We keep turning down jobs in drains and process pipes because our cameras either can't climb over debris or won't go in through the access opening. I'd like a tethered, tracked inspection crawler with a pan-and-tilt colour camera and its own light. We'd build about 30 a year. Aim for €8,000 each in parts and machining, and keep tooling for the whole machine under €10,000.

It has to go in through a 205 mm round opening whichever way the camera happens to point. Then it drives in pipes from DN 300 upwards (the EN 1401 plastic ones have a 296.6 mm bore) and on flat culvert floors. It works under up to 60 m of dirty water, IP68, from 0 to 50 °C. One person lowers it by hand, so it should stay under 8 kg without the tether. I want at least 7 m/min, 80 N of pull to drag the tether, and room for 16 kg of extra kit on top. The camera head will get knocked, so allow 150 N on it. When the crawler sticks we haul it back by the tether, so allow 200 N there. The operator must be able to follow a joint round the pipe as many times as he likes. He also needs to look back at least 100 degrees from straight ahead, to either side, and both movements should do 25 degrees a second.

The console and reel exist already. They give you 24 V DC and 45 W at the vehicle, speed and direction lines for each track with encoder pulses coming back, RS-485 for the camera and analogue video. All of it comes through one 18-contact wet-mate plug. Our own people will service these, so a leak or a worn part shouldn't mean scrapping the machine.

The designer's answer:

**What the pipe and the opening leave**

Sixty metres of water is 1000 × 9.81 × 60 = 0.59 MPa on every seal. The 205 mm opening limits the section. Two track modules, each 55 mm wide, stand 123 mm apart between centres and make the vehicle 178 mm wide. With the camera fork rolled to its worst angle, everything fits in a circle of about 184 mm.

The tracks could be canted to lie flat on the pipe wall. In a DN 300 pipe that takes about 25 degrees, and on a culvert floor they would then run on their edges. I keep them upright and accept that only the outer belt edges touch in the smallest pipe. There the lower corner of the outer side plates would cut 1.8 mm into the wall. The 4.5 mm chamfer used elsewhere leaves 0.8 mm; an 8.5 mm one leaves 3 mm.

**Two sealed tracks and a separate camera**

One hull for both drives would need fewer seals, but a single leak would stop everything. Each track is therefore its own sealed module, bolted under a 6 mm deck by two screws. The camera body sits on a saddle above, with a chock against its flank.

The modules share one core, and one is the other turned over. Only the outer plates and their end caps are handed. That serves the cost aim, since most track pieces are made in batches of 60 or 120 a year.

Housings, plates and shells are stainless steel 316. Aluminium would be lighter but needs a coating that grit wears through. The 8 kg limit allows steel, and the weight helps grip.

**A drive between the wheels**

For 80 N of pull each sprocket shaft needs 40 N × 24.2 mm = 0.97 N m, plus losses. The motor cannot lie across the module: it is 56 mm long and the housing is 32 mm wide. It lies lengthwise, in 57.3 mm of room, and a 2:1 bevel pair turns the drive.

A flat 22 mm brushless motor with an 83:1 gearhead gives 14 mN m × 83 × 2 × 0.7 = 1.6 N m. That is 66 N at each belt, and it loads the gearhead with 0.8 of its rated 1.2 N m. Speed is 8600 / 166 = 52 rpm, and at 152 mm a turn 7.9 m/min.

The bevel pinion runs in a needle bearing, so the gearhead supplies only torque. The 8 mm shaft has two ball bearings. At each exit a lip seal meets the grit and an O-ring lies behind it, both on hard chrome.

Turning on the spot with full load and friction of 0.7 takes 0.7 × 228 N × 0.114 m / 4 = 4.5 N m. Two tracks at an expected 50 N each, 61.5 mm from the middle, give 6.2 N m.

**A belt that stays on in reverse**

The rubber belt has an aramid ply on its pitch line and two rows of inner teeth. Springs push the idler forward with 83 N in each strand, above the rated 66 N. At the peak torque of 2.4 N m the strand reaches 99 N in reverse and overcomes them. The heads of the tension screws then stop the idler after 0.3 mm, before the 1.8 mm teeth can climb out. The price is that this gap must be reset at each service.

**Panning without an end**

A wound cable would need a stop, and the operator wants none. A ten-way slip ring passes the wires through a hollow 15 mm shaft, behind two O-rings.

I estimate seal drag at depth as 0.15 N m running and 0.3 N m to break out. The 16 mm gearmotor and a 14:44 spur pair give 0.6 N m at 30 degrees a second.

The fork sits on a taper and a square. Its cheeks are 10 mm thick because the wired one stacks a 2.5 mm trunnion seat, a 1.6 mm floor, a 3.5 mm wire channel, a 0.4 mm gasket and a 2 mm cover.

**Tilting from inside the head**

The tilt gearmotor is 12 × 10 mm in section and would leave no walls in a 10 mm cheek. It rides in the head and walks round a gear on one trunnion; the wires use the other. It gives 0.3 N m against an estimated 0.12 N m to break out the PTFE seals.

A pin stops the head at 120 degrees each way. Past about 139 degrees the bezel would touch the fork's bridge.

Sixteen LEDs ring the lens, and a blackened hood keeps their light out of it.

**What a knock does**

A 150 N knock on the bezel's rim, 38 mm from the tilt axis, is 5.7 N m. The gearheads stand 0.2 to 0.25 N m. Each axis therefore has a slip clutch. In pan, two linings give 2 × 0.12 × 404 N × 8.25 mm = 0.8 N m; tilt is set to 0.5 N m. When the pan clutch slips, its gearhead sees 0.8 × 14 / 44 = 0.25 N m, its full rating. That leaves nothing for scatter, so the bench setting must come down to about 0.7 N m, which gives 0.22 N m.

Tilt is read from a magnet beyond the clutch. Pan comes from the head's roll against gravity, so a slip loses no position. In upright shafts only the motor's count remains.

Downwards, at the foremost point the bezel can reach, the same knock puts 150 × 139.8 / 13 = 1,610 N on the front pan bearing. Fork and head add roughly 100 N, and its static rating is 2,250 N. The shaft sees 150 × 126.8 / 329 mm³ = 58 MPa, against about 200 MPa yield. The fork's taper fares worse: 50 MPa from a knock at the tilt axis becomes about 50 × 99 / 61 = 81 MPa, and it is drawn up to only 55 MPa. It would open, so it must be made more than half as long again.

**Made thirty at a time**

Cast housings would need patterns and still have every bore machined. With €10,000 for tooling, housings, plates and caps are milled, and round pieces turned from bar. The deck and the channel cover are laser cut, and the spur gears hobbed. Only the belt needs a mould.

Acetal serves where a piece rubs or grips: idler bushes, chock and clamps. Bronze serves the sliders, spur wheels and pinion seats.

Gearmotors, bevel gears, bearings, seals, slip ring, board camera and sockets are bought. The gearmotor sizes must be checked against the units ordered.

**Leads and tether**

Three six-core leads join the 18-contact plug, one from each track and one from the camera. Each ends in a keyed plug on a sealed socket. The tether's strength member pulls on two tow eyes of 6 mm rod welded to the deck, so no plug carries load. Inside the head, the loom makes three loose turns round the tilt axis to absorb the swing.

**Building and opening it**

Each track is built round its housing: shaft and seals, motor, cover, sprockets, inner side. The belt and idler go on sideways together, then the outer side, and the springs are let out last. Turning the tension screw out jacks the slider back 2 mm for a belt change. The clutches are set on the bench. The tilt trunnion is pushed through its clutch on a hexagon milled right out to the tip; one only as long as the hub's 10.2 mm would leave 0.7 mm of round end, too thick to enter. The body, fork and head follow, then the deck joins everything. Four deck screws and two plugs free both tracks.

**Check against the brief**

The model that follows has neither a load rack nor ballast. The rack, a guard for the lead plugs and a longer fork taper must be in it before release.

- Opening of 205 mm: met, about 184 mm in any camera pose.
- DN 300 and flat floors: clearance met at 3 mm; sinking lugs will use part of it, and grip on the belt edges is to be tested.
- Debris: the height it climbs is to be tested. The lead plugs between the tracks stand only 29 − 6.5 = 22.5 mm above a flat floor, so a guard must be drawn ahead of them.
- Depth of 60 m, IP68, grit, 0 to 50 °C: to be tested.
- Mass under 8 kg: 7.2 kg by estimate, which leaves 0.8 kg for rack and guard; open until both are drawn, then to be weighed.
- Speed of 7 m/min: met, 7.9 m/min, and 7.3 m/min at rated torque under the current limit.
- Pull of 80 N: missed without load, because 71 N of weight would need friction of 1.1. With 16 kg aboard 0.35 is enough in air, and I expect 100 N from the drives; to be tested. Even at 8 kg it would take 1.0, so a question for the buyer: may at least 12 kg of steel ballast ride along when no kit does (a wet wall asks for 80 / 0.5 = 160 N; under water the machine, at an estimated 1.2 litres, weighs 59 N and the steel 103 N), though one person then lowers 19.2 kg or more?
- Load of 16 kg: missed until its rack is designed; carrying the load is then to be tested. The deck is at about 7 MPa, and four M4 holes in the outer pads are free for the rack. Its shape hangs on the kit, for 16 kg of steel alone fills 16 / 7.85 = 2.0 litres. The buyer must say what the kit is; its way round the camera body and its fit through the opening can then be worked out.
- Head knock of 150 N: met at the pan shaft and its bearings, missed at the taper joint until it is lengthened; tilt bearings, cheek and saddle screws, and clutches to be tested.
- Haul of 200 N: met in the rod of one eye, 200 × 9.5 mm over two 6 mm legs = 45 MPa, against about 200 MPa yield; the welds are to be tested. In a shaft the eyes also carry the hanging machine, perhaps above someone: 228 N with 16 kg aboard. On one eye of 4 mm rod that would be only 1.2 times under yield; in the 6 mm rod 228 × 9.5 mm over two legs gives 51 MPa, a quarter of yield.
- Endless pan, 100 degrees of tilt, 25 degrees a second: met, with 120 degrees and 30 degrees a second.
- Light: to be tested.
- Signals and service: met; three leads of six cores fill the 18 contacts, and every sealed room opens with screws.
- Supply of 45 W: met by a current limit; to be measured. Unlimited, I expect 1.8 A × 24 V = 43 W at rated load, but 2.4 A × 24 V = 58 W when both tracks peak. Each track's driver is therefore set to 0.65 A of supply current: with 0.4 A for the camera that is 1.7 A, or 41 W, and 1.83 A, or 44 W, if the limit is a tenth high. Rated torque then comes at 7.9 × 0.65 / 0.7 = 7.3 m/min, and peak torque slower still. With the limit a tenth low it comes at 6.6 m/min, but the 80 N pull takes only (40 + 16) / 66 of that torque, and keeps 7.8 m/min.
- Cost and tooling: not costed. Parts and machining must be priced at 30 a year against €8,000, and the belt mould and any fixtures against €10,000, before release.

Weak spots remain. The bevel teeth run at an estimated 1,160 MPa of flank pressure, so their life needs a test. There are no brakes, and on slopes beyond about 30 degrees the tether must hold the vehicle. Whether the reel locks when power fails is a question for the buyer.

design.py (build123d, millimetres) builds the pieces and their assembly, and ends with product, the parts list, where each made piece names the folder of its shop programs. Its other words: bodies: what moves as one, the first standing still; joins: how the copies of a body hold; joints: a tree, each at 0 in the pose drawn; stops: copies that meet at the end of a range; couples: gears, screws, belts and cables; rolls: how it runs on the floor; springs: their two ends; cables: drawn only; order: each copy with the way it comes from, and how far; show: about six seconds of the product at work; along: threaded on before the wire is fixed; in_place: wound, tied or threaded where it sits; carries: the load of its use; yearly: how many are made in a year; spec: the ratings, loads, sizes and flows of such a product; drives: what moves each axis; tools: tool points with their payload. Part 1 of 4:

FILE: design.py
"""Tethered pipe inspection crawler: two sealed track modules under a deck, with a pan-and-tilt camera. It drives toward -y."""

import math
from functools import cache

from build123d import *


# Metric screws, by thread diameter
PITCH = {1.6: 0.35, 2: 0.4, 2.5: 0.45, 3: 0.5, 4: 0.7, 5: 0.8}
CLEAR = {1.6: 1.8, 2: 2.4, 2.5: 2.9, 3: 3.4, 4: 4.5, 5: 5.5}
HEAD = {1.6: 3, 2: 3.8, 2.5: 4.5, 3: 5.5, 4: 7}
SINK = {1.6: 3.4, 2: 4.3, 2.5: 5, 3: 6, 4: 7.5}
KEY = {1.6: 1.5, 2: 1.5, 2.5: 2, 3: 2.5, 4: 3}
CONE = 2.24  # head of an ISO 10642 screw, in diameters
POINT = 0.3  # length of a drill's point, in diameters

# Fits and seals
LEAD = 0.4  # lead-in chamfer
EDGE = 0.3  # broken edge
SLIP = 0.04  # a pilot is this much under its bore
CORD = 1.5  # O-ring cord
GLAND_STILL, GLAND_TURN = 1.15, 1.3  # room for the cord: 23% squeeze at rest, 12% on a shaft's land
GLAND_W = 2
FINE_CORD, FINE_GLAND, FINE_GLAND_W = 1, 0.75, 1.4  # the thin O-rings of small faces
SEAL_RAMP = 3  # a shaft enters its seals on a cone, this long for each mm that it rises
LAND_UNDER = 0.05  # a seal's land is ground this much under the bearing's seat, so that the bearing slides over its chrome
SQUARE_PLAY = 0.08  # a square is this much under its broached hole
SHAFT_GAP = 0.3  # a shaft in its seal bore
SHIM_T = 0.3  # DIN 988
DOWEL_D, DOWEL_L, DOWEL_DEPTH, PIN_D, PIN_L = 3, 8, 4.5, 2, 6  # ISO 2338
PRESS, FINE_PRESS = 0.03, 0.02  # a dowel's hole is reamed this much under for a press fit, and over for a slip fit; the finer one for the 2 mm pin and the needle bearing

# Belt
LUG_PITCH, LUGS_ROUND_WHEEL, LUGS = 19, 8, 20
BELT_W, BELT_T = 25.4, 2.4
LUG_H, LUG_TIP, LUG_FOOT = 3.6, 2.6, 7
TOOTH_R, TOOTH_LANE = 1.8, 9.2  # two rows of drive teeth, outboard of the lane
PLY_T, PLY_W = 0.4, 24.4  # aramid cord on the pitch line, flush with the inboard edge; it stretches 0.1% under the 180 N of the tight strand
PITCH_R = LUGS_ROUND_WHEEL * LUG_PITCH / math.tau
WHEEL_R = PITCH_R - BELT_T / 2
AXLE_Y = (LUGS - LUGS_ROUND_WHEEL) * LUG_PITCH / 4  # drive axle behind the module's middle, idler ahead of it
AXLE_Z = PITCH_R + BELT_T / 2 + LUG_H
TRACK_X = 61.5

# Side plates and end caps; x from the module's middle, z from its axles
PLATE_OUT, PLATE_IN, CAP_IN = 27.5, 16, 14.5
PLATE_R, PLATE_CHAMFER = 21.5, 4.5
PAD_Z, PAD_FRONT, PAD_REAR, RAMP_R = 24, -26, 49.5, 5.5
PAD_HOLE_X, PAD_HOLE_Y = 23.7, (-13.3, 37.5)  # 2 inch centres
SEAM_Y, STEP_Y = -51, -32
CHAMFER_RUN_OUT = 0.5  # the chamfer's cone has its tip this far off the edge
PLATE_SCREWS, PLATE_DOWELS = [(y, z) for y in (2, 26) for z in (-14, 14)], [(14, -14), (14, 14)]
PLATE_SINK = 8
INNER_PADS, OUTER_PADS = (-1, 1), ((-1,), (1,))  # an outer plate has no pad below
KEEL_CHAMFER = 8.5  # below on the outer plates and caps, which it keeps 3 clear of the wall of a DN 300 pipe (EN 1401, bore 296.6)
HUB_HOLE, PORT_HOLE = 25, 19
POCKET_Y, POCKET_H, POCKET_R, POCKET_FLOOR = (-29, 41), 18, 6, 25  # in the inner face
CAP_MID = (CAP_IN + PLATE_OUT) / 2
CAP_SCREW_Z, CAP_SEAT_Y, CAP_SCREW_L = 14.5, -67, 25
# The tension screw is threaded into the slider, and set with its head just free of the cap. The springs then tension the belt,
# and the head stops the idler if the tight strand overcomes them in reverse: the belt lifts 0.2 of its 1.8 teeth at most.
JACK_SEAT_Y, JACK_L, RECOIL = -77.5, 16, 0.3
JACK_NUT, JACK_FLOAT = (5.5, 2.4), 0.5  # locked on the screw; turned out, the two jack the slider back 2 for a change of belt
CAP_DOWELS = [(CAP_MID, -9.3), (CAP_MID, 9.3)]
SLOT_H, SLOT_END, SLOT_R = 12, -71, 2.6
SLIDER_FRONT, SLIDER_REAR, SLIDER_CHAMFER, SLIDER_PLAY = -66.5, -53, 0.8, 0.15  # 2.1 of travel takes up 4.2 of belt, 1.1% of its length
SLIDER_FLANGE_T, SLIDER_FLANGE_H, SPIGOT_D, SPIGOT_L = 1, 16, 6, 1.8
SPRING_BORE, SPRING_END, WINDOW_H, WINDOW_Y = 10, -35, 7, (-44.5, -39.5)
SPRING_OD, SPRING_WIRE, SPRING_COILS, SPRING_FREE = 9.4, 1.5, 7, 24.5  # 83 N a side and in each strand, against a rated pull of 66 N
SPRING_L = SPRING_END - SLIDER_REAR

# Idler
IDLER_HALF, IDLER_RIM, IDLER_BAND, IDLER_RECESS_D, IDLER_WEB = 14, 13.1, 8.8, 34, 8
IDLER_AXLE_D, IDLER_PIN_D, IDLER_PIN_END = 6, 5, 26.5
BUSH_D, BUSH_L, BUSH_FLANGE_D, BUSH_END, BUSH_BORE, BUSH_PRESS = 10, 7, 14, 13.3, 6.2, 0.09

# Track housing and what it holds
HOUSING_Z, HOUSING_FRONT, HOUSING_REAR, NECK_HALF = 19.5, -29, 33.5, 8.5
MOTOR_BORE, MOTOR_FLOOR, PINION_BORE, GEAR_ROOM = 24, 31.8, 12.6, 22
COVER_T, COVER_PILOT, COVER_RECESS_D, COVER_FLOOR, COVER_NOTCH_W, COVER_NOTCH_FLOOR = 2.5, 2.1, 20, 1.5, 8, 1.3
COVER_PLAY = 0.5  # the cover stands this far off each side plate, so that the plates bear on the housing alone
COVER_W = 2 * (PLATE_IN - COVER_PLAY)
COVER_SCREWS = [(x, z) for x in (-11, 11) for z in (-14.5, 14.5)]
MOUNT_T, MOUNT_BORE, MOUNT_RECESS, MOUNT_HOLE, MOUNT_SCREW_R, MOUNT_FLAT, LOCK_SEAT_Z = 4.5, 10, 1.8, 4.5, 8.5, 11, 16.5
MOTOR_FACE = MOTOR_FLOOR - MOUNT_T
LOCK_Y = MOTOR_FLOOR - MOUNT_T / 2
PORT_Y, PORT_D, PORT_PITCH, SOCKET_THREAD = -14, 10, 1, 3.8  # M10 x 1 bulkhead socket
BOSS_PILOT_D, BOSS_PILOT_L, BOSS_ROOM_D, BOSS_NECK_D, BOSS_H, PORT_DEPTH = 16, 2.5, 14, 18, 8, 7.5
BOSS_FLANGE, BOSS_FLANGE_T, BOSS_PLAY, BOSS_SCREWS = (33, 23), 2.5, 0.5, [(-13, 0), (13, 0)]
STRIP_T, STRIP_FRONT, STRIP_REAR, STRIP_SCREW_Y, STRIP_SUNK = 3, -29, 47, (-20, 38), 0.4
SHAFT_D, SHAFT_COLLAR_D, SHAFT_NOSE_D, SHAFT_SHOULDER, SHAFT_END, SHAFT_SQUARE, SHAFT_TAP, SHAFT_FLOAT = 8, 10, 7.2, 20.9, 24.8, 5.5, 6, 0.1
SHAFT_LAND_D = SHAFT_D - LAND_UNDER
SHAFT_LAND = SHAFT_SHOULDER - SEAL_RAMP * (SHAFT_LAND_D - SHAFT_NOSE_D) / 2
KEY_W, KEY_L, KEY_SEAT, KEYWAY_TOP = 3, 8, 2.2, 5.4  # DIN 6885 A, one size up for the short hub; the last two from the shaft's axis
DRIVE_BEARING, DRIVE_SEAT = (8, 10.6, 11, 16, 5), 8.7  # 688: bore, inner ring, outer ring, outside, width
DRIVE_SEAT_END = DRIVE_SEAT + DRIVE_BEARING[4] + EDGE
CARRIER_IN, CARRIER_FLANGE, CARRIER_END, CARRIER_D, CARRIER_HUB, CARRIER_SCREW_R = 6.6, 11, 20, 37.2, 19, 15.3
CARRIER_GROOVE, CARRIER_GROOVE_W, CARRIER_RELIEF_D, CARRIER_MOUTH = 14.6, 1.85, 12.5, 1.8  # the mouth's chamfer clears the bevel wheel's back
LIP_D, LIP_W = 12, 3  # 8 x 12 x 3 shaft seal
SPROCKET_TEETH, SPROCKET_GAP_R = 2 * LUGS_ROUND_WHEEL, 2.1
SPROCKET_IN, SPROCKET_OUT, SPROCKET_END, SPROCKET_HUB, SPROCKET_GAP = 9, 15.5, 25, 24, 0.5
BEVEL_M, BEVEL_PINION, BEVEL_WHEEL, BEVEL_FACE, BEVEL_SHIFT = 0.7, 15, 30, 3.9, 0.25  # flank pressure 1160 MPa at the rated torque, 1430 at the peak
# From the apex. The mesh presses each gear back against a shim, which is chosen for 0.05 to 0.1 of backlash.
BEVEL_FRONT, BEVEL_BACK, BEVEL_HUB_D, BEVEL_HUB_END = 4.3, DRIVE_SEAT - SHIM_T, 15, AXLE_Y - MOTOR_FLOOR - SHIM_T
# The pinion runs in a needle bearing, which takes the mesh's 290 N; its D-bore floats on the gearhead's shaft and takes only torque from it.
NEEDLE_BEARING, NEEDLE_SEAT, NEEDLE_PLAY = (10, 14, 12), 13, 0.02  # HK 1012: bore, outside, width
NEEDLE_PILOT_D, NEEDLE_RUN_OUT = 13.75, 0.6  # the drilled hole goes on past the reamed seat

# Gearmotors: diameter, gearhead, motor, tail (diameter, length), boss (diameter, length), shaft (diameter, length). Each floats in its pinion, and gives only torque.
TRACK_MOTOR = (22, 32, 17, (19, 7), (9.96, 1.5), (4, 15))  # three planetary stages and a flat motor, with its driver in the tail
PAN_MOTOR = (16, 26.5, 16, (15, 2), (6.96, 1.2), (3, 12.5))  # four planetary stages and a coreless motor, with its encoder in the tail
TILT_MOTOR, TILT_MOTOR_FLATS = (12, 9, 15, (5, 1.2), (3.96, 0.7), (3, 10)), 10  # size N20
SHAFT_FLAT, BORE_FLOAT = 0.5, 0.08  # a pinion's D-bore is this much over its shaft

# Deck
DECK_W, DECK_FRONT, DECK_REAR, DECK_T, DECK_R = 85, -25, 50, 6, 3
TAIL_W, TAIL_END = 46, 61  # under the camera body
DECK_Z = AXLE_Z + PAD_Z
DECK_TOP = DECK_Z + DECK_T
DECK_SCREWS = [(side * (TRACK_X - PAD_HOLE_X), y) for side in (-1, 1) for y in PAD_HOLE_Y]
EYE_D, EYE_R, EYE_LEG, EYE_FRONT, EYE_TURN = 6, 8.5, 7, (26, 40), 30
SADDLE_W, SADDLE_FRONT, SADDLE_REAR, SADDLE_LAND, SADDLE_SCREW_Y = 34, -20, 13, 1.5, (-13.5, 8)
BOLT_X, BOLT_Y, BOLT_L, BOLT_RISE = 36.5, 4, 25, 20
CHOCK_W, CHOCK_TOE, CHOCK_HEEL, CHOCK_H, CHOCK_CHEEK_X, CHOCK_CHEEK_H = 13, 22, 42, 14, 28.5, 24
WASHER_T = 0.8
CLAMP_Y, CLAMP_W, CLAMP_T, CLAMP_H, CLAMP_LEAD_X, CLAMP_PINCH, CLAMP_SCREWS = 44, 36, 8, 6, 7, 0.4, [(-14, 0), (14, 0)]

# Camera body; lengths along y
CAMERA_Z = DECK_TOP + 30
BODY_R, FACE_R, BODY_BORE = 25, 21.5, 46
FACE_Y, NOSE_CHAMFER_Y, NOSE_SEAM, RING_SEAM, BODY_END, END_CHAMFER = -26, -20.5, -7, 13, 66, 3
TUBE_FLOOR, TAIL_ROOM_D, TAIL_FLOOR = 61, 16.6, 63.2  # the tube is closed at the rear, where a pocket takes the pan motor's tail
SPIGOT, SPIGOT_LAND = 5, 1.5
RING_END = RING_SEAM + SPIGOT
TIE_R, TIE_ANGLE, TIE_SINK, NOSE_TIE_SINK = 18, 45, 3.2, 5
PLUG_R, PLUG_ANGLE = 11.3, 195
PAN_BEARING, PAN_SEATS = (15, 19.2, 19.7, 28, 7), (-19, -6)  # 6902
PAN_D, PAN_COLLAR_D, PAN_BORE, PAN_PLAY = 15, 17.5, 4.5, 0.2
NOSE_END = PAN_SEATS[1] + PAN_BEARING[4] + PAN_PLAY
NOSE_GROOVES, NOSE_RELIEF_D = (-25, -22.2), 25.8
# The fork sits on a self-holding taper of 1:10, drawn up by its nut with 3 kN; a square beyond the taper keys it.
PAN_TAPER, TAPER_START, TAPER_END, TAPER_FLOOR = 10, -39, -47.4, -49.5
PAN_LAND_D, PAN_LAND = PAN_D - LAND_UNDER, (TAPER_START - PAN_TAPER * LAND_UNDER, PAN_SEATS[0] - EDGE)  # from the taper to the front bearing's seat
PAN_NECK_D, PAN_NECK_END, PAN_SQUARE_END, PAN_TIP, PAN_SQUARE, PAN_SQUARE_R = 11.8, -49.1, -51.8, -57, 8.3, 1.2
# The neck's O-ring goes on over a cone of 18 degrees (ISO 3601-2), which starts under its bore and lies in a recess of the bridge, beyond the gland.
PAN_CONE_D, CONE_ROOM_D, CONE_ROOM_FLOOR = 11.2, 12.1, -50.4
PAN_SHOULDER = PAN_NECK_END - SEAL_RAMP * (PAN_NECK_D - PAN_CONE_D) / 2
PAN_TAIL, FINE_PITCH, RELIEF_D, RELIEF_W = 15.5, 0.75, 6.9, 1.5
RETAINER_D, RETAINER_T, RETAINER_SCREW_R, RETAINER_ANGLE = 44.5, 2.5, 17.5, 105
RING_STEP, RING_WEB, RING_CENTRE_D, WEB_GAP = 4.2, 15, 11, 1  # the clutch keeps 0.6 from the web with the shaft's float and its bearings' tolerances used up
MOTOR_ANGLE, PAN_MOTOR_SCREW, PAN_MOTOR_PILOT, PAN_MOTOR_SINK = TIE_ANGLE + 180, 6.6, 7, 3.2
SLIP_RING_D, SLIP_RING_L, SLIP_RING_EAR, SLIP_RING_FLANGE, SLIP_RING_STUB = 12.4, 15, 9.2, 1.5, 8
POST_R, POST_SPREAD, POST_L = 17.5, 105, 20
BOARD_D, BOARD_T, BOARD_NOTCH, BOARD_SLOT, BOARD_TIE_HOLE = 44.5, 1.6, 17.5, 4, 4
BOARD_Y = RING_END + POST_L

# Spur pair and slip clutch of pan and tilt
SPUR_M, SPUR_PINION, SPUR_WHEEL, SPUR_SHIFT, BACKLASH = 0.5, 14, 44, 0.3, 0.05
SPUR_CENTRES = SPUR_M * (SPUR_PINION + SPUR_WHEEL) / 2
WHEEL_W, WHEEL_ROOM_R, WHEEL_RELIEF_D, WHEEL_RELIEF = 3, 11.8, 13, 0.2  # the linings bear outside the relief
# A pinion runs in bronze on both sides of its teeth, at 8 MPa when the clutch slips. Its bushes have a flat, which lets the wheel pass.
PINION_W, PINION_JOURNAL, PINION_ENDS, PINION_PLAY, PINION_MOUTH = 3.6, 4.5, (1.3, 2.7), 0.1, (3.2, 1.4)
PINION_SEAT_D, PINION_BUSH_L, PINION_BUSH_FLAT = 9, 2.6, 2.85
CLUTCH_D, CLUTCH_FLANGE_T, CLUTCH_SEAT_D, CLUTCH_SEAT_END, CLUTCH_M, CLUTCH_FLATS, CLUTCH_L, CLUTCH_PLAY = 20, 1.2, 10.5, 5.4, 10, 8.8, 10.2, 0.4
CLUTCH_HEX, CLUTCH_HEX_D, HEX_PLAY = 6.35, 7.2, 0.07  # the hub slides onto a quarter-inch hexagon, whose corners are turned off
LINING_T, LINING_BORE, PRESSURE_T, PRESSURE_PLAY, CLUTCH_NUT = 0.8, 10.7, 0.8, 0.2, (13, 2)
DISC_BORE, DISC_D, DISC_T = 10.2, 20, 0.5  # DIN 2093 C, whose free cone is 0.65
# Two greased linings (friction 0.12 at radius 8.25) slip at 0.8 N m in pan and 0.5 in tilt; the nut is set to that on the bench, and locked.
# The tilt's one disc stands on the flat of its curve: 0.2 of wear still leaves 0.42 N m.
DISCS, DISC_CONES = (2, 1), (0.37, 0.15)  # nested, and pressed to 404 and 255 N
WHEEL_AT = CLUTCH_FLANGE_T + LINING_T  # from the back of the hub
PRESSURE_AT = WHEEL_AT + WHEEL_W + LINING_T
DISCS_AT = PRESSURE_AT + PRESSURE_T
PINION_AT = WHEEL_AT + (WHEEL_W - PINION_W) / 2
PAN_CLUTCH = RING_WEB - WEB_GAP - CLUTCH_L  # the shaft's shoulder

# Fork
ROLL, TILT, TILT_REACH = 17, 62, 120
FORK_HALF, FORK_Z, CHEEK_T, CHEEK_CHAMFER = 26.5, 22, 10, 4.5
BRIDGE_REAR, BRIDGE_FRONT, BRIDGE_CORNER, BRIDGE_EDGE = -39.5, -66, 5.5, 2.5
CHEEK_REAR, CHEEK_KNEE, PIVOT_Y, CHEEK_R = BRIDGE_REAR - BRIDGE_CORNER, -78, -104, 19
CHEEK_OUT = FORK_HALF + CHEEK_T
CHEEK_SCREWS = [(y, side * z) for y, z in ((-61, 18.7), (-52.5, 13)) for side in (-1, 1)]
CHEEK_SEAT = 31
DOWELS = [(-60, -12), (-60, 12)]
NUT_ROOM_D, NUT_FLOOR, LID_D, LID_T, LID_PILOT, LID_SCREW_R = 20, -52.5, 36, 3, 1.8, 14.3
WIRE_Y, WIRE_SEAL_D, WIRE_BUSH_BORE, WIRE_COLLAR_D, WIRE_BUSH_PLAY, WIRE_SLIT = -58.5, 8, 3.2, 5.3, 0.1, 1.5
CHANNEL_W, CHANNEL_FLOOR, BAY_R = 6.6, 30.6, 7.6
HATCH_HALF, HATCH_R, HATCH_REAR, HATCH_T, GASKET_T, GASKET_FITTED, HATCH_PLAY = 9, 13.5, -60, 2, 0.5, 0.4, 0.25
HATCH_SCREWS = [(y, side * z) for y, z in ((-64, 6), (-84, 6), (-109.3, 9.2)) for side in (-1, 1)]
HATCH_FLOOR = CHEEK_OUT - HATCH_T - GASKET_FITTED
TRUNNION_D, TRUNNION_END, TRUNNION_STEP, TRUNNION_SCREW = 16, 29, 22.9, 4.6
THIN_BEARING = (10, 11.6, 12, 15, 3)  # 6700
THIN_COLLAR, THIN_SHOULDER, THIN_PLAY = 11.4, 13.4, 0.1  # each meets one of its rings only
TILT_SEAL_D, TILT_SEAL_W, TILT_SEAL_SEAT = 19, 2.4, 23.4  # spring-energised PTFE seals, open toward the water
TRUNNION_SEAL_D, WIPER_D, WIPER_T = 13, 21, 0.4  # a PTFE washer fills the gap between head and cheek, and keeps the seal in and grit out
TILT_SEAT, TILT_CLUTCH, TILT_TIP, WIRE_TRUNNION_TIP = 19.5, 18.2, 7.3, 18.5
MAGNET_D, MAGNET_L, MAGNET_PLAY = 4, 2, 0.05  # in the gear trunnion's tip, where the head board reads the tilt from it
STOP_R, STOP_W, STOP_FLOOR = 12.5, 3.4, 22.7

# Head; lengths along the lens from the pivot
HEAD_R, HEAD_FLAT, HEAD_REAR, HEAD_CHAMFER, HEAD_FACE = 28.5, 26, -24, 3.5, 20.5
HEAD_SEAM, HEAD_SEAM_W = 16, 0.5  # the seam round the shell behind the bezel is a turned groove
BEZEL_SKIRT, BEZEL_FRONT, BEZEL_LIP_R, BEZEL_OPENING, BEZEL_SCREW_R, BEZEL_SEAT = 24.7, 31.5, 21.7, 39.4, 25.3, 24.3
PANE_D, PANE_SEAT, PANE_SEAL_D, PANE_SHOULDER, PANE_FRONT, PANE_INSIDE, PANE_ROOM = 44, 18, 40, 28, 31, 28, 37.2
LAMPS, LAMP_R, LAMP_BOARD_D, LAMP_BOARD_Z, LAMP_LEADS = 16, 15.8, 36.8, 17.5, 2.54
HOOD_D, HOOD_BORE, HOOD_FRONT, HOOD_GROOVE, HOOD_BOSS_D, SAPPHIRE_D, SAPPHIRE_T, SAPPHIRE_SEAT = 24.4, 18, 31.3, 28.4, 25.8, 20, 2, 29
HEAD_BORE, HOOD_SEAT, HOOD_FLANGE_T, HOOD_SCREW_Y, HOOD_NOTCH_W, HOOD_NOTCH_R = 39, 13, 2.5, 16, 5, 15.8
KEEPER_D, KEEPER_NIP, LAMP_KEY_R = 23, 0.15, 17.5  # an O-ring on the hood holds the lamp board down, and a pin clocks it
KEEPER_Z = LAMP_BOARD_Z + BOARD_T + CORD / 2 - KEEPER_NIP
ROOM_D, ROOM_X, ROOM_Y, ROOM_R, BAND_Y, ROOM_FLOOR = 38.6, 18.5, 13, 5.1, 7.5, -21
BOARD_LEDGE, BOARD_LEDGE_X, BRACKET_LEDGE, BRACKET_LEDGE_X = -4, -4, -9.3, 5  # the height and the end of the ledges beside the tilt motor
HEAD_SEAL_BORE = 16.1
BRACKET_BACK, BRACKET_T, BRACKET_HALF, BRACKET_LEG, BRACKET_FOOT, SMALL_HOLE = -0.4, 2.2, 12.6, 10.4, -20.5, 2.7
TILT_HUB = TILT_CLUTCH - CLUTCH_L
TILT_FACE, BRACKET_WALL = TILT_HUB - CLUTCH_PLAY, TILT_HUB + PINION_AT - PINION_PLAY  # the two sides of the wall that carries the motor
BRACKET_FACE = BRACKET_WALL + PINION_W + 2 * PINION_PLAY + PINION_BUSH_L
LEDGE_Y, TILT_MOTOR_SCREW, TILT_MOTOR_SINK = 10.3, 4.5, 4.2
BRACKET_SCREWS, HEAD_BOARD_SCREWS = [[(x, side * LEDGE_Y) for side in (-1, 1)] for x in (2, -7)]
HEAD_BOARD_X, HEAD_BOARD_PLAY = (-10.5, 6.9), 0.3
LOOM_D, LOOM_Y, LOOM_PINCH, LOOM_SLOT = 1.3, 6, 0.2, 1.5  # ten cores of 36 AWG in a sleeve
GRIP_X, GRIP_Y, GRIP_H = (-9.5, -4.5, -1), (4, 7.9, 12.7), 3  # the corners of the loom's clamp
COIL_X, COIL_R, COIL_PITCH = -15.2, 5.2, 1.6  # the loom's service coil round the tilt axis
SLACK_X, SLACK_Z = (-9, -4.5), -8.7  # the straights and the height of the slack in the tilt motor's lead
CAMERA_W, CAMERA_T, CAMERA_HOLES, LENS_D, LENS_FRONT = 24, 1.2, 20, 15, 26.5

LEAD_D = 4
PLUG_AT = (-5, 222, 9)
BAND_BORE, BAND_T, BAND_W, BAND_HEAD, BAND_TAIL = 8, 1, 2.5, 3.6, 4  # cable ties

ACROSS, ALONG, OVER = Rot(0, 90, 0), Rot(-90, 0, 0), Rot(180, 0, 0)  # a piece's z onto +x, +y and -z
BOTTOM, TOP = (Align.CENTER, Align.CENTER, Align.MIN), (Align.CENTER, Align.CENTER, Align.MAX)


def polar(radius, angle):
    return radius * math.cos(math.radians(angle)), radius * math.sin(math.radians(angle))


def ring_of(radius, count, first=0):
    return [polar(radius, first + 360 * k / count) for k in range(count)]


def beside_motor(along, across):
    """A place on the gear ring's web, from the line toward the pan motor."""
    (ax, ay), (bx, by) = polar(along, MOTOR_ANGLE), polar(across, MOTOR_ANGLE + 90)
    return ax + bx, ay + by


TIES = ring_of(TIE_R, 3, TIE_ANGLE)
POSTS = [polar(POST_R, MOTOR_ANGLE + side * POST_SPREAD) for side in (-1, 1)]
RETAINER_SCREWS = ring_of(RETAINER_SCREW_R, 3, RETAINER_ANGLE)
PAN_AXLE = beside_motor(SPUR_CENTRES, 0)
PAN_MOTOR_HOLES = ring_of(PAN_MOTOR_SCREW, 2, 90)
PAN_MOTOR_SCREWS = [beside_motor(SPUR_CENTRES, across) for _, across in PAN_MOTOR_HOLES]
SLIP_RING_SCREWS = [beside_motor(0, side * SLIP_RING_EAR) for side in (-1, 1)]
CARRIER_SCREWS = ring_of(CARRIER_SCREW_R, 3, 90)
MOUNT_SCREWS = ring_of(MOUNT_SCREW_R, 4, 45)
LID_SCREWS = ring_of(LID_SCREW_R, 3, 90)
BEZEL_SCREWS = ring_of(BEZEL_SCREW_R, 4, 45)
CAMERA_SCREWS = ring_of(CAMERA_HOLES / math.sqrt(2), 4, 45)
TILT_MOTOR_SCREWS = ring_of(TILT_MOTOR_SCREW, 2, 90)
LAMP_ANGLES = [360 * (k + 0.5) / LAMPS for k in range(LAMPS)]
EYE_REAR = (EYE_FRONT[0] - polar(2 * EYE_R, EYE_TURN)[1], EYE_FRONT[1] + polar(2 * EYE_R, EYE_TURN)[0])


# Features. A site is a place on a face, with its z pointing out of the metal.
def on_x(x, spots, way=1):
    return [Pos(x, y, z) * Rot(0, 90 * way, 0) for y, z in spots]


def on_y(y, spots, way=1):
    return [Pos(x, y, z) * Rot(-90 * way, 0, 0) for x, z in spots]


def on_z(z, spots, way=1):
    return [Pos(x, y, z) * Rot(90 - 90 * way, 0, 0) for x, y in spots]


def sunk(sites, depth):
    return [site * Pos(0, 0, -depth) for site in sites]


def half_section(corners):
    """The sketch of a turned shape from its corners (radius, z); a third number is that corner's chamfer."""
    points = []
    for k, corner in enumerate(corners):
        here = Vector(corner[:2])
        if len(corner) == 2:
            points.append(here)
        else:
            points += [here + (Vector(corners[n % len(corners)][:2]) - here).normalized() * corner[2] for n in (k - 1, k + 1)]
    with BuildSketch(Plane.XZ) as sketch:
        with BuildLine():
            Polyline(points, close=True)
        make_face()
    return sketch.sketch


def groove(radius, root, start, width):
    """The corners of a groove, in the order of the profile; the width is negative where that runs toward -z."""
    return [(radius, start), (root, start), (root, start + width), (radius, start + width)]


def bored(sites, d, depth, lead=0):
    with Locations(*sites):
        Cylinder(d / 2, depth, align=TOP, mode=Mode.SUBTRACT)
        if lead:
            Cone(d / 2, d / 2 + lead, lead, align=TOP, mode=Mode.SUBTRACT)


def drilled(sites, d, depth, lead=0):
    bored(sites, d, depth, lead)
    with Locations(*sunk(sites, depth)):
        Cone(0, d / 2, POINT * d, align=TOP, mode=Mode.SUBTRACT)


def tapped(sites, m, depth):
    drilled(sites, m - PITCH[m], depth + 2 * PITCH[m])
    bored(sites, m, depth)


def counterbored(sites, m, sink, depth):
    bored(sites, CLEAR[m], depth)
    bored(sites, SINK[m], sink)


def countersunk(sites, m, depth):
    bored(sites, CLEAR[m], depth)
    with Locations(*sites):
        Cone(0, CONE * m / 2, CONE * m / 2, align=TOP, mode=Mode.SUBTRACT)


def hexagon(z, across):
    with BuildSketch(Plane.XY.offset(z)) as sketch:
        RegularPolygon(across / 2, 6, major_radius=False)
    return sketch.sketch


def round_the_hexagon(z):
    """What is milled off the end of a shaft that takes a clutch's hub."""
    with BuildSketch(Plane.XY.offset(z)) as sketch:
        Circle(CLUTCH_HEX_D)
        RegularPolygon((CLUTCH_HEX - HEX_PLAY) / 2, 6, major_radius=False, mode=Mode.SUBTRACT)
    return sketch.sketch


def d_bore(motor):
    """The bore of a pinion that floats on a gearhead's shaft, with its flat on +x."""
    bore = (motor[5][0] + BORE_FLOAT) / 2
    with BuildSketch() as sketch:
        Circle(bore)
        with Locations((bore - SHAFT_FLAT, 0)):
            Rectangle(bore, 2 * bore, align=(Align.MIN, Align.CENTER), mode=Mode.SUBTRACT)
    return sketch.sketch


def spur_outline(teeth, shift):
    """Involute teeth of 20 degrees, one of them on +x."""
    pitch = SPUR_M * teeth / 2
    base, tip, root = pitch * math.cos(math.radians(20)), pitch + (1 + shift) * SPUR_M, pitch - (1.25 - shift) * SPUR_M
    involute = lambda r: math.degrees(math.tan(a := math.acos(min(base / r, 1))) - a)
    half = lambda r: 90 / teeth + math.degrees((shift * SPUR_M * math.tan(math.radians(20)) - BACKLASH / 2) / pitch) + involute(pitch) - involute(r)
    foot = max(base, root)
    with BuildSketch() as sketch:
        with BuildLine():
            for k in range(teeth):
                mid = 360 * k / teeth
                for side in (-1, 1):
                    ThreePointArc(*[polar(r, mid + side * half(r)) for r in (foot, (foot + tip) / 2, tip)])
                    if foot > root:
                        Line(polar(root, mid + side * half(root)), polar(foot, mid + side * half(foot)))
                CenterArc((0, 0), tip, mid - half(tip), 2 * half(tip))
                CenterArc((0, 0), root, mid + half(root), 360 / teeth - 2 * half(root))
        make_face()
    return sketch.sketch


def bevel_cones(teeth, shift):
    """Cone distance, and the pitch, tip and root angles of one gear of the right-angle pair."""
    distance = BEVEL_M * math.hypot(BEVEL_PINION, BEVEL_WHEEL) / 2
    pitch = math.asin(BEVEL_M * teeth / 2 / distance)
    return distance, pitch, pitch + math.atan((1 + shift) * BEVEL_M / distance), pitch - math.atan((1.25 - shift) * BEVEL_M / distance)


def bevel_outline(teeth, shift, z, first):
    """Straight bevel teeth as they cross the plane z from the apex."""
    _, pitch, tip, root = bevel_cones(teeth, shift)
    base = math.asin(math.sin(pitch) * math.cos(math.radians(20)))
    involute = lambda a: math.acos(min(math.cos(a) / math.cos(base), 1)) / math.sin(base) - math.acos(min(math.tan(base) / math.tan(a), 1))
    thick = (math.pi / 2 + 2 * shift * math.tan(math.radians(20)) - BACKLASH / BEVEL_M) / teeth
    flank = [root, max(base, (root + pitch) / 2), pitch, (pitch + tip) / 2, tip]
    points = [polar(z * math.tan(a), first + 360 * k / teeth + side * math.degrees(thick + involute(pitch) - involute(a)))
              for k in range(teeth) for side in (-1, 1) for a in flank[::-side]]
    with BuildSketch(Plane.XY.offset(z)) as sketch:
        Polygon(*points, align=None)
    return sketch.sketch


def bevel_corner(teeth, shift, inward, up):
    """(radius, z) of a point of a bevel gear's blank: inward from the back cone, up from the pitch cone."""
    distance, pitch, _, _ = bevel_cones(teeth, shift)
    return (distance - inward) * math.sin(pitch) + up * math.cos(pitch), (distance - inward) * math.cos(pitch) - up * math.sin(pitch)


# Track module
def along_belt(s):
    """The place on the belt's pitch line, s from the top of the sprocket; its x points outward."""
    turn, s = divmod(s, LUGS * LUG_PITCH / 2)
    place = Pos(0, AXLE_Y - s) if s <= 2 * AXLE_Y else Pos(0, -AXLE_Y) * Rot(0, 0, math.degrees((s - 2 * AXLE_Y) / PITCH_R))
    return Rot(0, 0, 180 * turn) * place * Rot(0, 0, 180) * Pos(PITCH_R, 0)


def make_cord_ply():
    with BuildPart() as ply:
        with BuildSketch(Plane.XY.offset(BELT_W / 2)):
            SlotCenterToCenter(2 * AXLE_Y, 2 * PITCH_R + PLY_T, rotation=90)
            SlotCenterToCenter(2 * AXLE_Y, 2 * PITCH_R - PLY_T, rotation=90, mode=Mode.SUBTRACT)
        extrude(amount=-PLY_W)
    return ply.part


def make_track_belt():
    with BuildPart() as belt:
        with BuildSketch():
            SlotCenterToCenter(2 * AXLE_Y, 2 * (WHEEL_R + BELT_T), rotation=90)
            with Locations(*[along_belt(k * LUG_PITCH) for k in range(LUGS)]):
                foot, tip = BELT_T / 2 - 0.5, BELT_T / 2 + LUG_H
                Polygon((foot, -LUG_FOOT / 2), (tip, -LUG_TIP / 2), (tip, LUG_TIP / 2), (foot, LUG_FOOT / 2), align=None)
            SlotCenterToCenter(2 * AXLE_Y, 2 * WHEEL_R, rotation=90, mode=Mode.SUBTRACT)
        extrude(amount=BELT_W / 2, both=True)
        for side in (-1, 1):
            with BuildSketch(Plane.XY.offset(side * TOOTH_LANE)):
                with Locations(*[along_belt(k * LUG_PITCH / 2) * Pos(-BELT_T / 2, 0) for k in range(2 * LUGS)]):
                    Circle(TOOTH_R)
            extrude(amount=side * (BELT_W / 2 - TOOTH_LANE))
        add(make_cord_ply(), mode=Mode.SUBTRACT)
    return belt.part


def make_track_housing():
    with BuildPart() as housing:
        with BuildSketch(Plane.YZ):
            with Locations((HOUSING_FRONT, 0)):
                Rectangle(AXLE_Y - HOUSING_FRONT, 2 * HOUSING_Z, align=(Align.MIN, Align.CENTER))
            with Locations((AXLE_Y, 0)):
                Circle(HOUSING_Z)
        extrude(amount=NECK_HALF, both=True)
        with Locations((0, (HOUSING_FRONT + HOUSING_REAR) / 2, 0)):
            Box(2 * PLATE_IN, HOUSING_REAR - HOUSING_FRONT, 2 * HOUSING_Z)
        mouth = on_y(HOUSING_FRONT, [(0, 0)], -1)
        bored(mouth, MOTOR_BORE + 2 * GLAND_W, GLAND_STILL)
        bored(sunk(mouth, GLAND_STILL), MOTOR_BORE, MOTOR_FLOOR - HOUSING_FRONT - GLAND_STILL, EDGE)
        bored(mouth, PINION_BORE, AXLE_Y - HOUSING_FRONT)
        bored(on_y(MOTOR_FLOOR, [(0, 0)], -1), NEEDLE_BEARING[1] - FINE_PRESS, AXLE_Y - NEEDLE_SEAT - MOTOR_FLOOR, LEAD)
        bored(on_y(AXLE_Y - NEEDLE_SEAT, [(0, 0)], -1), NEEDLE_PILOT_D, NEEDLE_RUN_OUT)
        tapped(on_y(HOUSING_FRONT, COVER_SCREWS, -1), 3, 6.5)
        for side in (-1, 1):
            seat = on_x(side * NECK_HALF, [(AXLE_Y, 0)], side)
            bored(seat, GEAR_ROOM + 2 * FINE_GLAND_W, FINE_GLAND)
            bored(seat, GEAR_ROOM, NECK_HALF)
            tapped(on_x(side * NECK_HALF, [(AXLE_Y + y, x) for x, y in CARRIER_SCREWS], side), 2.5, 4.5)
            tapped(on_x(side * PLATE_IN, PLATE_SCREWS, side), 4, 7.6)
            drilled(on_x(side * PLATE_IN, PLATE_DOWELS, side), DOWEL_D - PRESS, DOWEL_DEPTH + 1)
            tapped(on_z(side * HOUSING_Z, [(0, y) for y in STRIP_SCREW_Y], side), 2.5, 4.3)
        port = on_x(PLATE_IN, [(PORT_Y, 0)])
        bored(port, BOSS_PILOT_D + 2 * GLAND_W, GLAND_STILL)
        bored(sunk(port, GLAND_STILL), BOSS_PILOT_D, PORT_DEPTH - GLAND_STILL, EDGE)
        tapped(on_x(PLATE_IN, [(PORT_Y + y, x) for x, y in BOSS_SCREWS]), 2.5, 4.5)
        counterbored(on_z(HOUSING_Z, [(0, LOCK_Y)]), 2.5, HOUSING_Z - LOCK_SEAT_Z, HOUSING_Z)
    return housing.part


def make_housing_cover():
    with BuildPart() as cover:
        Box(COVER_W, 2 * HOUSING_Z, COVER_T, align=TOP)
        Cylinder((MOTOR_BORE - SLIP) / 2, COVER_PILOT, align=BOTTOM)
        chamfer(cover.edges().group_by(Axis.Z)[-1], LEAD)
        bored(on_z(COVER_PILOT, [(0, 0)]), COVER_RECESS_D, COVER_PILOT + COVER_T - COVER_FLOOR)
        # The motor's flat cable leaves by a notch, above the O-ring's land.
        with Locations((0, 0, COVER_NOTCH_FLOOR)):
            Box(PLATE_IN, COVER_NOTCH_W, COVER_PILOT, align=(Align.MIN, Align.CENTER, Align.MIN), mode=Mode.SUBTRACT)
        bored(on_z(0, COVER_SCREWS), CLEAR[3], COVER_T)
    return cover.part


def make_socket_boss():
    """It holds a track's socket off the motor: the room between them takes the inner plug and the slack of its lead."""
    pilot, room, neck, rim = (BOSS_PILOT_D - SLIP) / 2, BOSS_ROOM_D / 2, BOSS_NECK_D / 2, BOSS_FLANGE[0] / 2
    with BuildPart() as boss:
        revolve(half_section([
            (room, -BOSS_PILOT_L, EDGE), (pilot, -BOSS_PILOT_L, EDGE), (pilot, 0), (rim, 0), (rim, BOSS_FLANGE_T), (neck, BOSS_FLANGE_T),
            (neck, BOSS_H, LEAD), (PORT_D / 2, BOSS_H), (PORT_D / 2, BOSS_H - SOCKET_THREAD), (room, BOSS_H - SOCKET_THREAD)]), Axis.Z)
        with BuildSketch():
            Circle(2 * rim)
            SlotOverall(*BOSS_FLANGE, mode=Mode.SUBTRACT)
        extrude(amount=BOSS_FLANGE_T, mode=Mode.SUBTRACT)
        countersunk(on_z(BOSS_FLANGE_T, BOSS_SCREWS), 2.5, BOSS_FLANGE_T)
    return boss.part


def make_motor_mount():
    rim, bore, hole = (MOTOR_BORE - SLIP) / 2, MOUNT_BORE / 2, MOUNT_HOLE / 2
    with BuildPart() as mount:
        revolve(half_section([(bore, 0, EDGE), (rim, 0, EDGE), (rim, MOUNT_T, LEAD), (hole, MOUNT_T), (hole, MOUNT_RECESS), (bore, MOUNT_RECESS)]), Axis.Z)
        # The flat passes the motor's lead, which is drawn through the port before the motor goes in.
        with Locations((MOUNT_FLAT, 0, 0)):
            Box(rim, 2 * rim, MOUNT_T, align=(Align.MIN, Align.CENTER, Align.MIN), mode=Mode.SUBTRACT)
        countersunk(on_z(MOUNT_T, MOUNT_SCREWS), 2, MOUNT_T)
        bored(on_y(-rim, [(0, MOUNT_T / 2)], -1), 2.5, rim)
    return mount.part


def make_seal_carrier():
    seat, bore, pilot = DRIVE_BEARING[3] / 2, (SHAFT_D + SHAFT_GAP) / 2, (GEAR_ROOM - SLIP) / 2
    shoulder, lip = DRIVE_SEAT + DRIVE_BEARING[4], CARRIER_END - LIP_W
    with BuildPart() as carrier:
        revolve(half_section([
            (seat, CARRIER_IN, CARRIER_MOUTH), (pilot, CARRIER_IN, EDGE), (pilot, NECK_HALF), (CARRIER_D / 2, NECK_HALF),
            (CARRIER_D / 2, CARRIER_FLANGE, 0.2), (CARRIER_HUB / 2, CARRIER_FLANGE), (CARRIER_HUB / 2, CARRIER_END, LEAD),
            (LIP_D / 2, CARRIER_END, LEAD), (LIP_D / 2, lip), (bore, lip), *groove(bore, SHAFT_D / 2 + GLAND_TURN, CARRIER_GROOVE + CARRIER_GROOVE_W, -CARRIER_GROOVE_W),
            (bore, shoulder + EDGE), (CARRIER_RELIEF_D / 2, shoulder + EDGE), (CARRIER_RELIEF_D / 2, shoulder), (seat, shoulder)]), Axis.Z)
        countersunk(on_z(CARRIER_FLANGE, CARRIER_SCREWS), 2.5, CARRIER_FLANGE - NECK_HALF)
    return carrier.part


def key_outline():
    with BuildSketch(Plane.YZ.offset(KEY_SEAT)) as sketch:
        with Locations((0, BEVEL_BACK - KEY_L / 2)):
            SlotOverall(KEY_L, KEY_W, rotation=90)
    return sketch.sketch


def make_drive_shaft():
    """Its squares lie within the small ends of the cones, so that no milled edge meets a seal."""
    r, land, nose, collar = SHAFT_D / 2, SHAFT_LAND_D / 2, SHAFT_NOSE_D / 2, SHAFT_COLLAR_D / 2
    end, start = [(r, DRIVE_SEAT_END), (land, DRIVE_SEAT_END), (land, SHAFT_LAND), (nose, SHAFT_SHOULDER), (nose, SHAFT_END, 0.8), (0, SHAFT_END)], SHAFT_FLOAT - DRIVE_SEAT
    with BuildPart() as shaft:
        revolve(half_section([(radius, -z, *rest) for radius, z, *rest in end[::-1]] + groove(r, collar, start, BEVEL_FRONT - start) + end), Axis.Z)
        for side in (-1, 1):
            with BuildSketch(Plane.XY.offset(side * SHAFT_SHOULDER)):
                Circle(SHAFT_D)
                Rectangle(SHAFT_SQUARE - SQUARE_PLAY, SHAFT_SQUARE - SQUARE_PLAY, mode=Mode.SUBTRACT)
            extrude(amount=side * SHAFT_D, mode=Mode.SUBTRACT)
            tapped(on_z(side * SHAFT_END, [(0, 0)], side), 3, SHAFT_TAP)
        extrude(key_outline(), collar, dir=(1, 0, 0), mode=Mode.SUBTRACT)
    return shaft.part


def make_sprocket():
    rim, hollow, web = CARRIER_D / 2 + LEAD, CARRIER_HUB / 2 + SPROCKET_GAP, CARRIER_FLANGE + SPROCKET_GAP
    with BuildPart() as sprocket:
        revolve(half_section([
            (rim, SPROCKET_IN), (WHEEL_R, SPROCKET_IN, EDGE), (WHEEL_R, SPROCKET_OUT, EDGE), (SPROCKET_HUB / 2, SPROCKET_OUT),
            (SPROCKET_HUB / 2, SPROCKET_END, LEAD), (0, SPROCKET_END), (0, SHAFT_SHOULDER), (hollow, SHAFT_SHOULDER), (hollow, web, EDGE), (rim, web)]), Axis.Z)
        with BuildSketch():
            with PolarLocations(WHEEL_R, SPROCKET_TEETH):
                Circle(SPROCKET_GAP_R)
            Rectangle(SHAFT_SQUARE, SHAFT_SQUARE)
        extrude(amount=SPROCKET_END, mode=Mode.SUBTRACT)
    return sprocket.part


def plate_outline(pads):
    """A side plate seen from the side: round at the sprocket, with a mounting pad on one long edge or on both."""
    ramp = math.sqrt(RAMP_R**2 - (RAMP_R - PAD_Z + PLATE_R) ** 2)
    with BuildSketch(Plane.YZ.offset(CAP_IN)) as sketch:
        with BuildLine():
            Line((SEAM_Y, -PLATE_R), (SEAM_Y, PLATE_R))
            CenterArc((AXLE_Y, 0), PLATE_R, -90, 180)
            for side in (-1, 1):
                edge, top = side * PLATE_R, side * PAD_Z
                if side in pads:
                    Line((SEAM_Y, edge), (PAD_FRONT - ramp, edge))
                    RadiusArc((PAD_FRONT - ramp, edge), (PAD_FRONT, top), -side * RAMP_R)
                    Line((PAD_FRONT, top), (PAD_REAR, top))
                    RadiusArc((PAD_REAR, top), (PAD_REAR + ramp, edge), -side * RAMP_R)
                    Line((PAD_REAR + ramp, edge), (AXLE_Y, edge))
                else:
                    Line((SEAM_Y, edge), (AXLE_Y, edge))
        make_face()
    return sketch.sketch


def edge_chamfer(side, width):
    """The section of a chamfer along the top or bottom of a plate or cap, at their seam."""
    reach, path = width + CHAMFER_RUN_OUT, PLATE_R + CHAMFER_RUN_OUT
    with BuildSketch(Plane.XZ.offset(-SEAM_Y)) as sketch:
        Polygon((PLATE_OUT - reach, side * path), (PLATE_OUT, side * (path - reach)), (PLATE_OUT, side * path), align=None)
    return sketch.sketch


def boss_recess():
    with BuildSketch(Plane.YZ.offset(PLATE_IN)) as sketch:
        with Locations((PORT_Y, 0)):
            SlotOverall(BOSS_FLANGE[0] + 2 * BOSS_PLAY, BOSS_FLANGE[1] + 2 * BOSS_PLAY, rotation=90)
    return sketch.sketch


def side_plate(pads, port):
    reach, path = PLATE_CHAMFER + CHAMFER_RUN_OUT, PLATE_R + CHAMFER_RUN_OUT
    with BuildPart() as plate:
        extrude(plate_outline(pads), PLATE_OUT - CAP_IN, dir=(1, 0, 0))
        with Locations((PLATE_IN, STEP_Y, 0)):
            Box(PLATE_IN, 4 * AXLE_Y, 3 * PAD_Z, align=(Align.MAX, Align.MIN, Align.CENTER), mode=Mode.SUBTRACT)
        # The chamfer runs round the ends and dies out at the pads.
        for side in (-1, 1):
            width, end = (PLATE_CHAMFER, STEP_Y) if side in pads else (KEEL_CHAMFER, AXLE_Y + PLATE_R)
            extrude(edge_chamfer(side, width), end - SEAM_Y, dir=(0, 1, 0), mode=Mode.SUBTRACT)
        with BuildSketch(Plane.XZ.offset(-AXLE_Y)):
            Polygon((PLATE_OUT - reach, -path), (PLATE_OUT, reach - path), (PLATE_OUT, -path), align=None)
        revolve(axis=Axis((0, AXLE_Y, 0), (1, 0, 0)), revolution_arc=180, mode=Mode.SUBTRACT)
        with Locations(*on_x(PLATE_OUT, [(y, side * path) for y in (STEP_Y, AXLE_Y) for side in pads])):
            Cone(0, reach, reach, align=TOP, mode=Mode.SUBTRACT)
        with BuildSketch(Plane.YZ.offset(POCKET_FLOOR)):
            with Locations((sum(POCKET_Y) / 2, 0)):
                RectangleRounded(POCKET_Y[1] - POCKET_Y[0], POCKET_H, POCKET_R)
        extrude(amount=PLATE_IN - POCKET_FLOOR, mode=Mode.SUBTRACT)
        through = PLATE_OUT - CAP_IN
        bored(on_x(PLATE_OUT, [(AXLE_Y, 0)]), HUB_HOLE, through)
        counterbored(on_x(PLATE_OUT, PLATE_SCREWS), 4, PLATE_SINK, through)
        drilled(on_x(PLATE_IN, PLATE_DOWELS, -1), DOWEL_D + PRESS, DOWEL_DEPTH)
        for side in pads:
            tapped(on_z(side * PAD_Z, [(PAD_HOLE_X, y) for y in PAD_HOLE_Y], side), 4, 7)
        bored(on_y(SEAM_Y, [(CAP_MID, 0)], -1), SPRING_BORE, SPRING_END - SEAM_Y)
        tapped(on_y(SEAM_Y, [(CAP_MID, -CAP_SCREW_Z), (CAP_MID, CAP_SCREW_Z)], -1), 3, CAP_SEAT_Y + CAP_SCREW_L + 1.5 - SEAM_Y)
        drilled(on_y(SEAM_Y, CAP_DOWELS, -1), DOWEL_D - PRESS, DOWEL_DEPTH + 1)
        with BuildSketch(Plane.YZ.offset(PLATE_OUT)):
            with Locations((sum(WINDOW_Y) / 2, 0)):
                SlotCenterToCenter(WINDOW_Y[1] - WINDOW_Y[0], WINDOW_H)
        extrude(amount=CAP_MID - PLATE_OUT, mode=Mode.SUBTRACT)
        if port:
            bored(on_x(PLATE_OUT, [(PORT_Y, 0)]), PORT_HOLE, through)
            extrude(boss_recess(), BOSS_FLANGE_T + BOSS_PLAY, dir=(1, 0, 0), mode=Mode.SUBTRACT)
    return plate.part


def make_inner_plate():
    return side_plate(INNER_PADS, port=True)


def make_right_outer_plate():
    return side_plate(OUTER_PADS[0], port=False)


def make_left_outer_plate():
    return side_plate(OUTER_PADS[1], port=False)


def end_cap(pads):
    tip = -AXLE_Y - PLATE_R
    with BuildPart() as cap:
        with BuildSketch(Plane.YZ.offset(CAP_IN)):
            with Locations((-AXLE_Y, 0)):
                Circle(PLATE_R)
                Rectangle(2 * PLATE_R, 2 * PLATE_R, align=(Align.MIN, Align.CENTER))
            with Locations((SEAM_Y, 0)):
                Rectangle(2 * PLATE_R, 2 * PLATE_R, align=(Align.MIN, Align.CENTER), mode=Mode.SUBTRACT)
        extrude(amount=PLATE_OUT - CAP_IN)
        chamfer(cap.faces().sort_by(Axis.X)[-1].edges().sort_by(Axis.Y)[:-1], PLATE_CHAMFER)
        for side in {-1, 1} - set(pads):
            extrude(edge_chamfer(side, KEEL_CHAMFER), SEAM_Y - tip, dir=(0, -1, 0), mode=Mode.SUBTRACT)
        with BuildSketch(Plane.YZ.offset(CAP_IN)):
            with Locations((SEAM_Y, 0)):
                RectangleRounded(2 * (SEAM_Y - SLOT_END), SLOT_H, SLOT_R)
        extrude(amount=PLATE_OUT - CAP_IN, mode=Mode.SUBTRACT)
        counterbored(on_y(tip, [(CAP_MID, -CAP_SCREW_Z), (CAP_MID, CAP_SCREW_Z)], -1), 3, CAP_SEAT_Y - tip, SEAM_Y - tip)
        counterbored(on_y(tip, [(CAP_MID, 0)], -1), 3, JACK_SEAT_Y - tip, SLOT_END - tip)
        drilled(on_y(SEAM_Y, CAP_DOWELS), DOWEL_D + PRESS, DOWEL_DEPTH)
    return cap.part


def make_end_cap():
    return end_cap(INNER_PADS)


def make_right_outer_cap():
    return end_cap(OUTER_PADS[0])


def make_left_outer_cap():
    return end_cap(OUTER_PADS[1])

def make_slider():
    length, inner = SLIDER_REAR - SLIDER_FRONT, CAP_IN - SLIDER_FLANGE_T
    with BuildPart() as slider:
        with BuildSketch(Plane.YZ.offset(inner)) as block:
            with Locations((SLIDER_FRONT, 0)):
                Rectangle(length, SLOT_H - SLIDER_PLAY, align=(Align.MIN, Align.CENTER))
            chamfer(block.vertices().group_by(Axis.X)[0], SLIDER_CHAMFER)
        extrude(amount=IDLER_PIN_END + 0.5 - inner)
        with Locations((inner, SLIDER_FRONT, 0)):
            Box(SLIDER_FLANGE_T - SLIDER_PLAY, length, SLIDER_FLANGE_H, align=(Align.MIN, Align.MIN, Align.CENTER))
        with Locations(*on_y(SLIDER_REAR, [(CAP_MID, 0)])):
            Cylinder(SPIGOT_D / 2, SPIGOT_L, align=BOTTOM)
        bored(on_x(inner, [(-AXLE_Y, 0)], -1), IDLER_PIN_D, PLATE_OUT)
        bored(on_y(SLIDER_FRONT, [(CAP_MID, 0)], -1), 3, -AXLE_Y - SLIDER_FRONT)
    return slider.part


def make_idler():
    lane, bore, recess = WHEEL_R - SPROCKET_GAP_R, BUSH_D / 2, IDLER_RECESS_D / 2
    half = [(bore, IDLER_WEB, LEAD), (recess, IDLER_WEB), (recess, IDLER_HALF, EDGE), (WHEEL_R, IDLER_HALF, EDGE), *groove(WHEEL_R, lane, IDLER_RIM, IDLER_BAND - IDLER_RIM)]
    with BuildPart() as idler:
        revolve(half_section(half + [(r, -z, *rest) for r, z, *rest in half[::-1]]), Axis.Z)
    return idler.part


def make_idler_bush():
    bore, seat, start = BUSH_BORE / 2, (BUSH_D + BUSH_PRESS) / 2, IDLER_WEB - BUSH_L
    with BuildPart() as bush:
        revolve(half_section([(bore, start), (seat, start, LEAD), (seat, IDLER_WEB), (BUSH_FLANGE_D / 2, IDLER_WEB), (BUSH_FLANGE_D / 2, BUSH_END, EDGE), (bore, BUSH_END, EDGE)]), Axis.Z)
    return bush.part


def make_idler_axle():
    pin, shoulder = (IDLER_PIN_D - SLIP) / 2, CAP_IN - SLIDER_FLANGE_T
    half = [(0, IDLER_PIN_END), (pin, IDLER_PIN_END, LEAD), (pin, shoulder), (IDLER_AXLE_D / 2, shoulder)]
    with BuildPart() as axle:
        revolve(half_section(half + [(r, -z, *rest) for r, z, *rest in half[::-1]]), Axis.Z)
    return axle.part


def make_tension_spring():
    return tube(SPRING_OD - 2 * SPRING_WIRE, SPRING_OD, SPRING_L)


def make_wear_strip():
    with BuildPart() as strip:
        with Locations((0, (STRIP_FRONT + STRIP_REAR) / 2, 0)):
            Box(2 * NECK_HALF, STRIP_REAR - STRIP_FRONT, STRIP_T, align=BOTTOM)
        fillet(strip.edges().filter_by(Axis.Z), 4)
        with Locations(*on_z(STRIP_T, [(0, y) for y in STRIP_SCREW_Y])):
            CounterSinkHole(CLEAR[2.5] / 2, CONE * 2.5 / 2 + STRIP_SUNK, counter_sink_angle=90)
    return strip.part


# Chassis
def make_deck():
    with BuildPart() as deck:
        with BuildSketch() as outline:
            with Locations((0, DECK_FRONT)):
                Rectangle(DECK_W, DECK_REAR - DECK_FRONT, align=(Align.CENTER, Align.MIN))
                Rectangle(TAIL_W, TAIL_END - DECK_FRONT, align=(Align.CENTER, Align.MIN))
            fillet(outline.vertices(), DECK_R)
        extrude(amount=DECK_T)
        bored(on_z(DECK_T, DECK_SCREWS + [(0, y) for y in SADDLE_SCREW_Y]), CLEAR[4], DECK_T)
        bored(on_z(DECK_T, [(side * x, y) for x, y in (EYE_FRONT, EYE_REAR) for side in (-1, 1)]), EYE_D + 0.2, DECK_T)
        bored(on_z(DECK_T, [(BOLT_X, BOLT_Y)]), 5, DECK_T)
        bored(on_z(DECK_T, [(x, CLAMP_Y) for x, _ in CLAMP_SCREWS]), 3, DECK_T)
    return deck.part


def make_lead_clamp():
    """It pinches the tracks' leads against the deck, so that they neither drag nor pull on their plugs."""
    with BuildPart() as clamp:
        with BuildSketch(Plane.XZ):
            Rectangle(CLAMP_W, CLAMP_H, align=(Align.CENTER, Align.MAX))
            with Locations((-CLAMP_LEAD_X, 0), (CLAMP_LEAD_X, 0)):
                SlotOverall(2 * (LEAD_D - CLAMP_PINCH), LEAD_D, rotation=90, mode=Mode.SUBTRACT)
        extrude(amount=CLAMP_T / 2, both=True)
        bored(on_z(0, CLAMP_SCREWS), CLEAR[3], CLAMP_H)
    return clamp.part


def make_tow_eye():
    with BuildPart() as eye:
        with BuildLine(Plane.YZ) as hoop:
            Line((0, 0), (0, EYE_LEG))
            CenterArc((EYE_R, EYE_LEG), EYE_R, 180, -180)
            Line((2 * EYE_R, EYE_LEG), (2 * EYE_R, 0))
        with BuildSketch():
            Circle(EYE_D / 2)
        sweep(path=hoop.line)
    return eye.part


def make_saddle():
    rise = CAMERA_Z - DECK_TOP
    with BuildPart() as saddle:
        with BuildSketch(Plane.XZ.offset(-SADDLE_REAR)):
            Rectangle(SADDLE_W, rise - math.sqrt(BODY_R**2 - (SADDLE_W / 2 - SADDLE_LAND) ** 2), align=(Align.CENTER, Align.MIN))
            with Locations((0, rise)):
                Circle(BODY_R, mode=Mode.SUBTRACT)
        extrude(amount=SADDLE_REAR - SADDLE_FRONT)
        bored(on_z(0, [(0, y) for y in SADDLE_SCREW_Y], -1), CLEAR[4], rise)
    return saddle.part


def make_chock():
    """It lies against the camera body's flank and takes knocks from the side."""
    with BuildPart() as chock:
        with BuildSketch(Plane.XZ) as side:
            with Locations((CHOCK_TOE, 0)):
                Rectangle(CHOCK_HEEL - CHOCK_TOE, CHOCK_H, align=(Align.MIN, Align.MIN))
                Rectangle(CHOCK_CHEEK_X - CHOCK_TOE, CHOCK_CHEEK_H, align=(Align.MIN, Align.MIN))
            fillet(side.vertices().sort_by_distance((CHOCK_CHEEK_X, CHOCK_H, 0))[0], 2.6)
            with Locations((0, CAMERA_Z - DECK_TOP)):
                Circle(BODY_R, mode=Mode.SUBTRACT)
        extrude(amount=CHOCK_W / 2, both=True)
        bored(on_z(CHOCK_H, [(BOLT_X, 0)]), CLEAR[5], CHOCK_H)
    return chock.part


# Camera body; a piece's z runs along the body, and its +y points at the deck
SPIGOT_R = (BODY_BORE - SLIP) / 2
SPIGOT_ROOT = BODY_BORE / 2 - GLAND_STILL
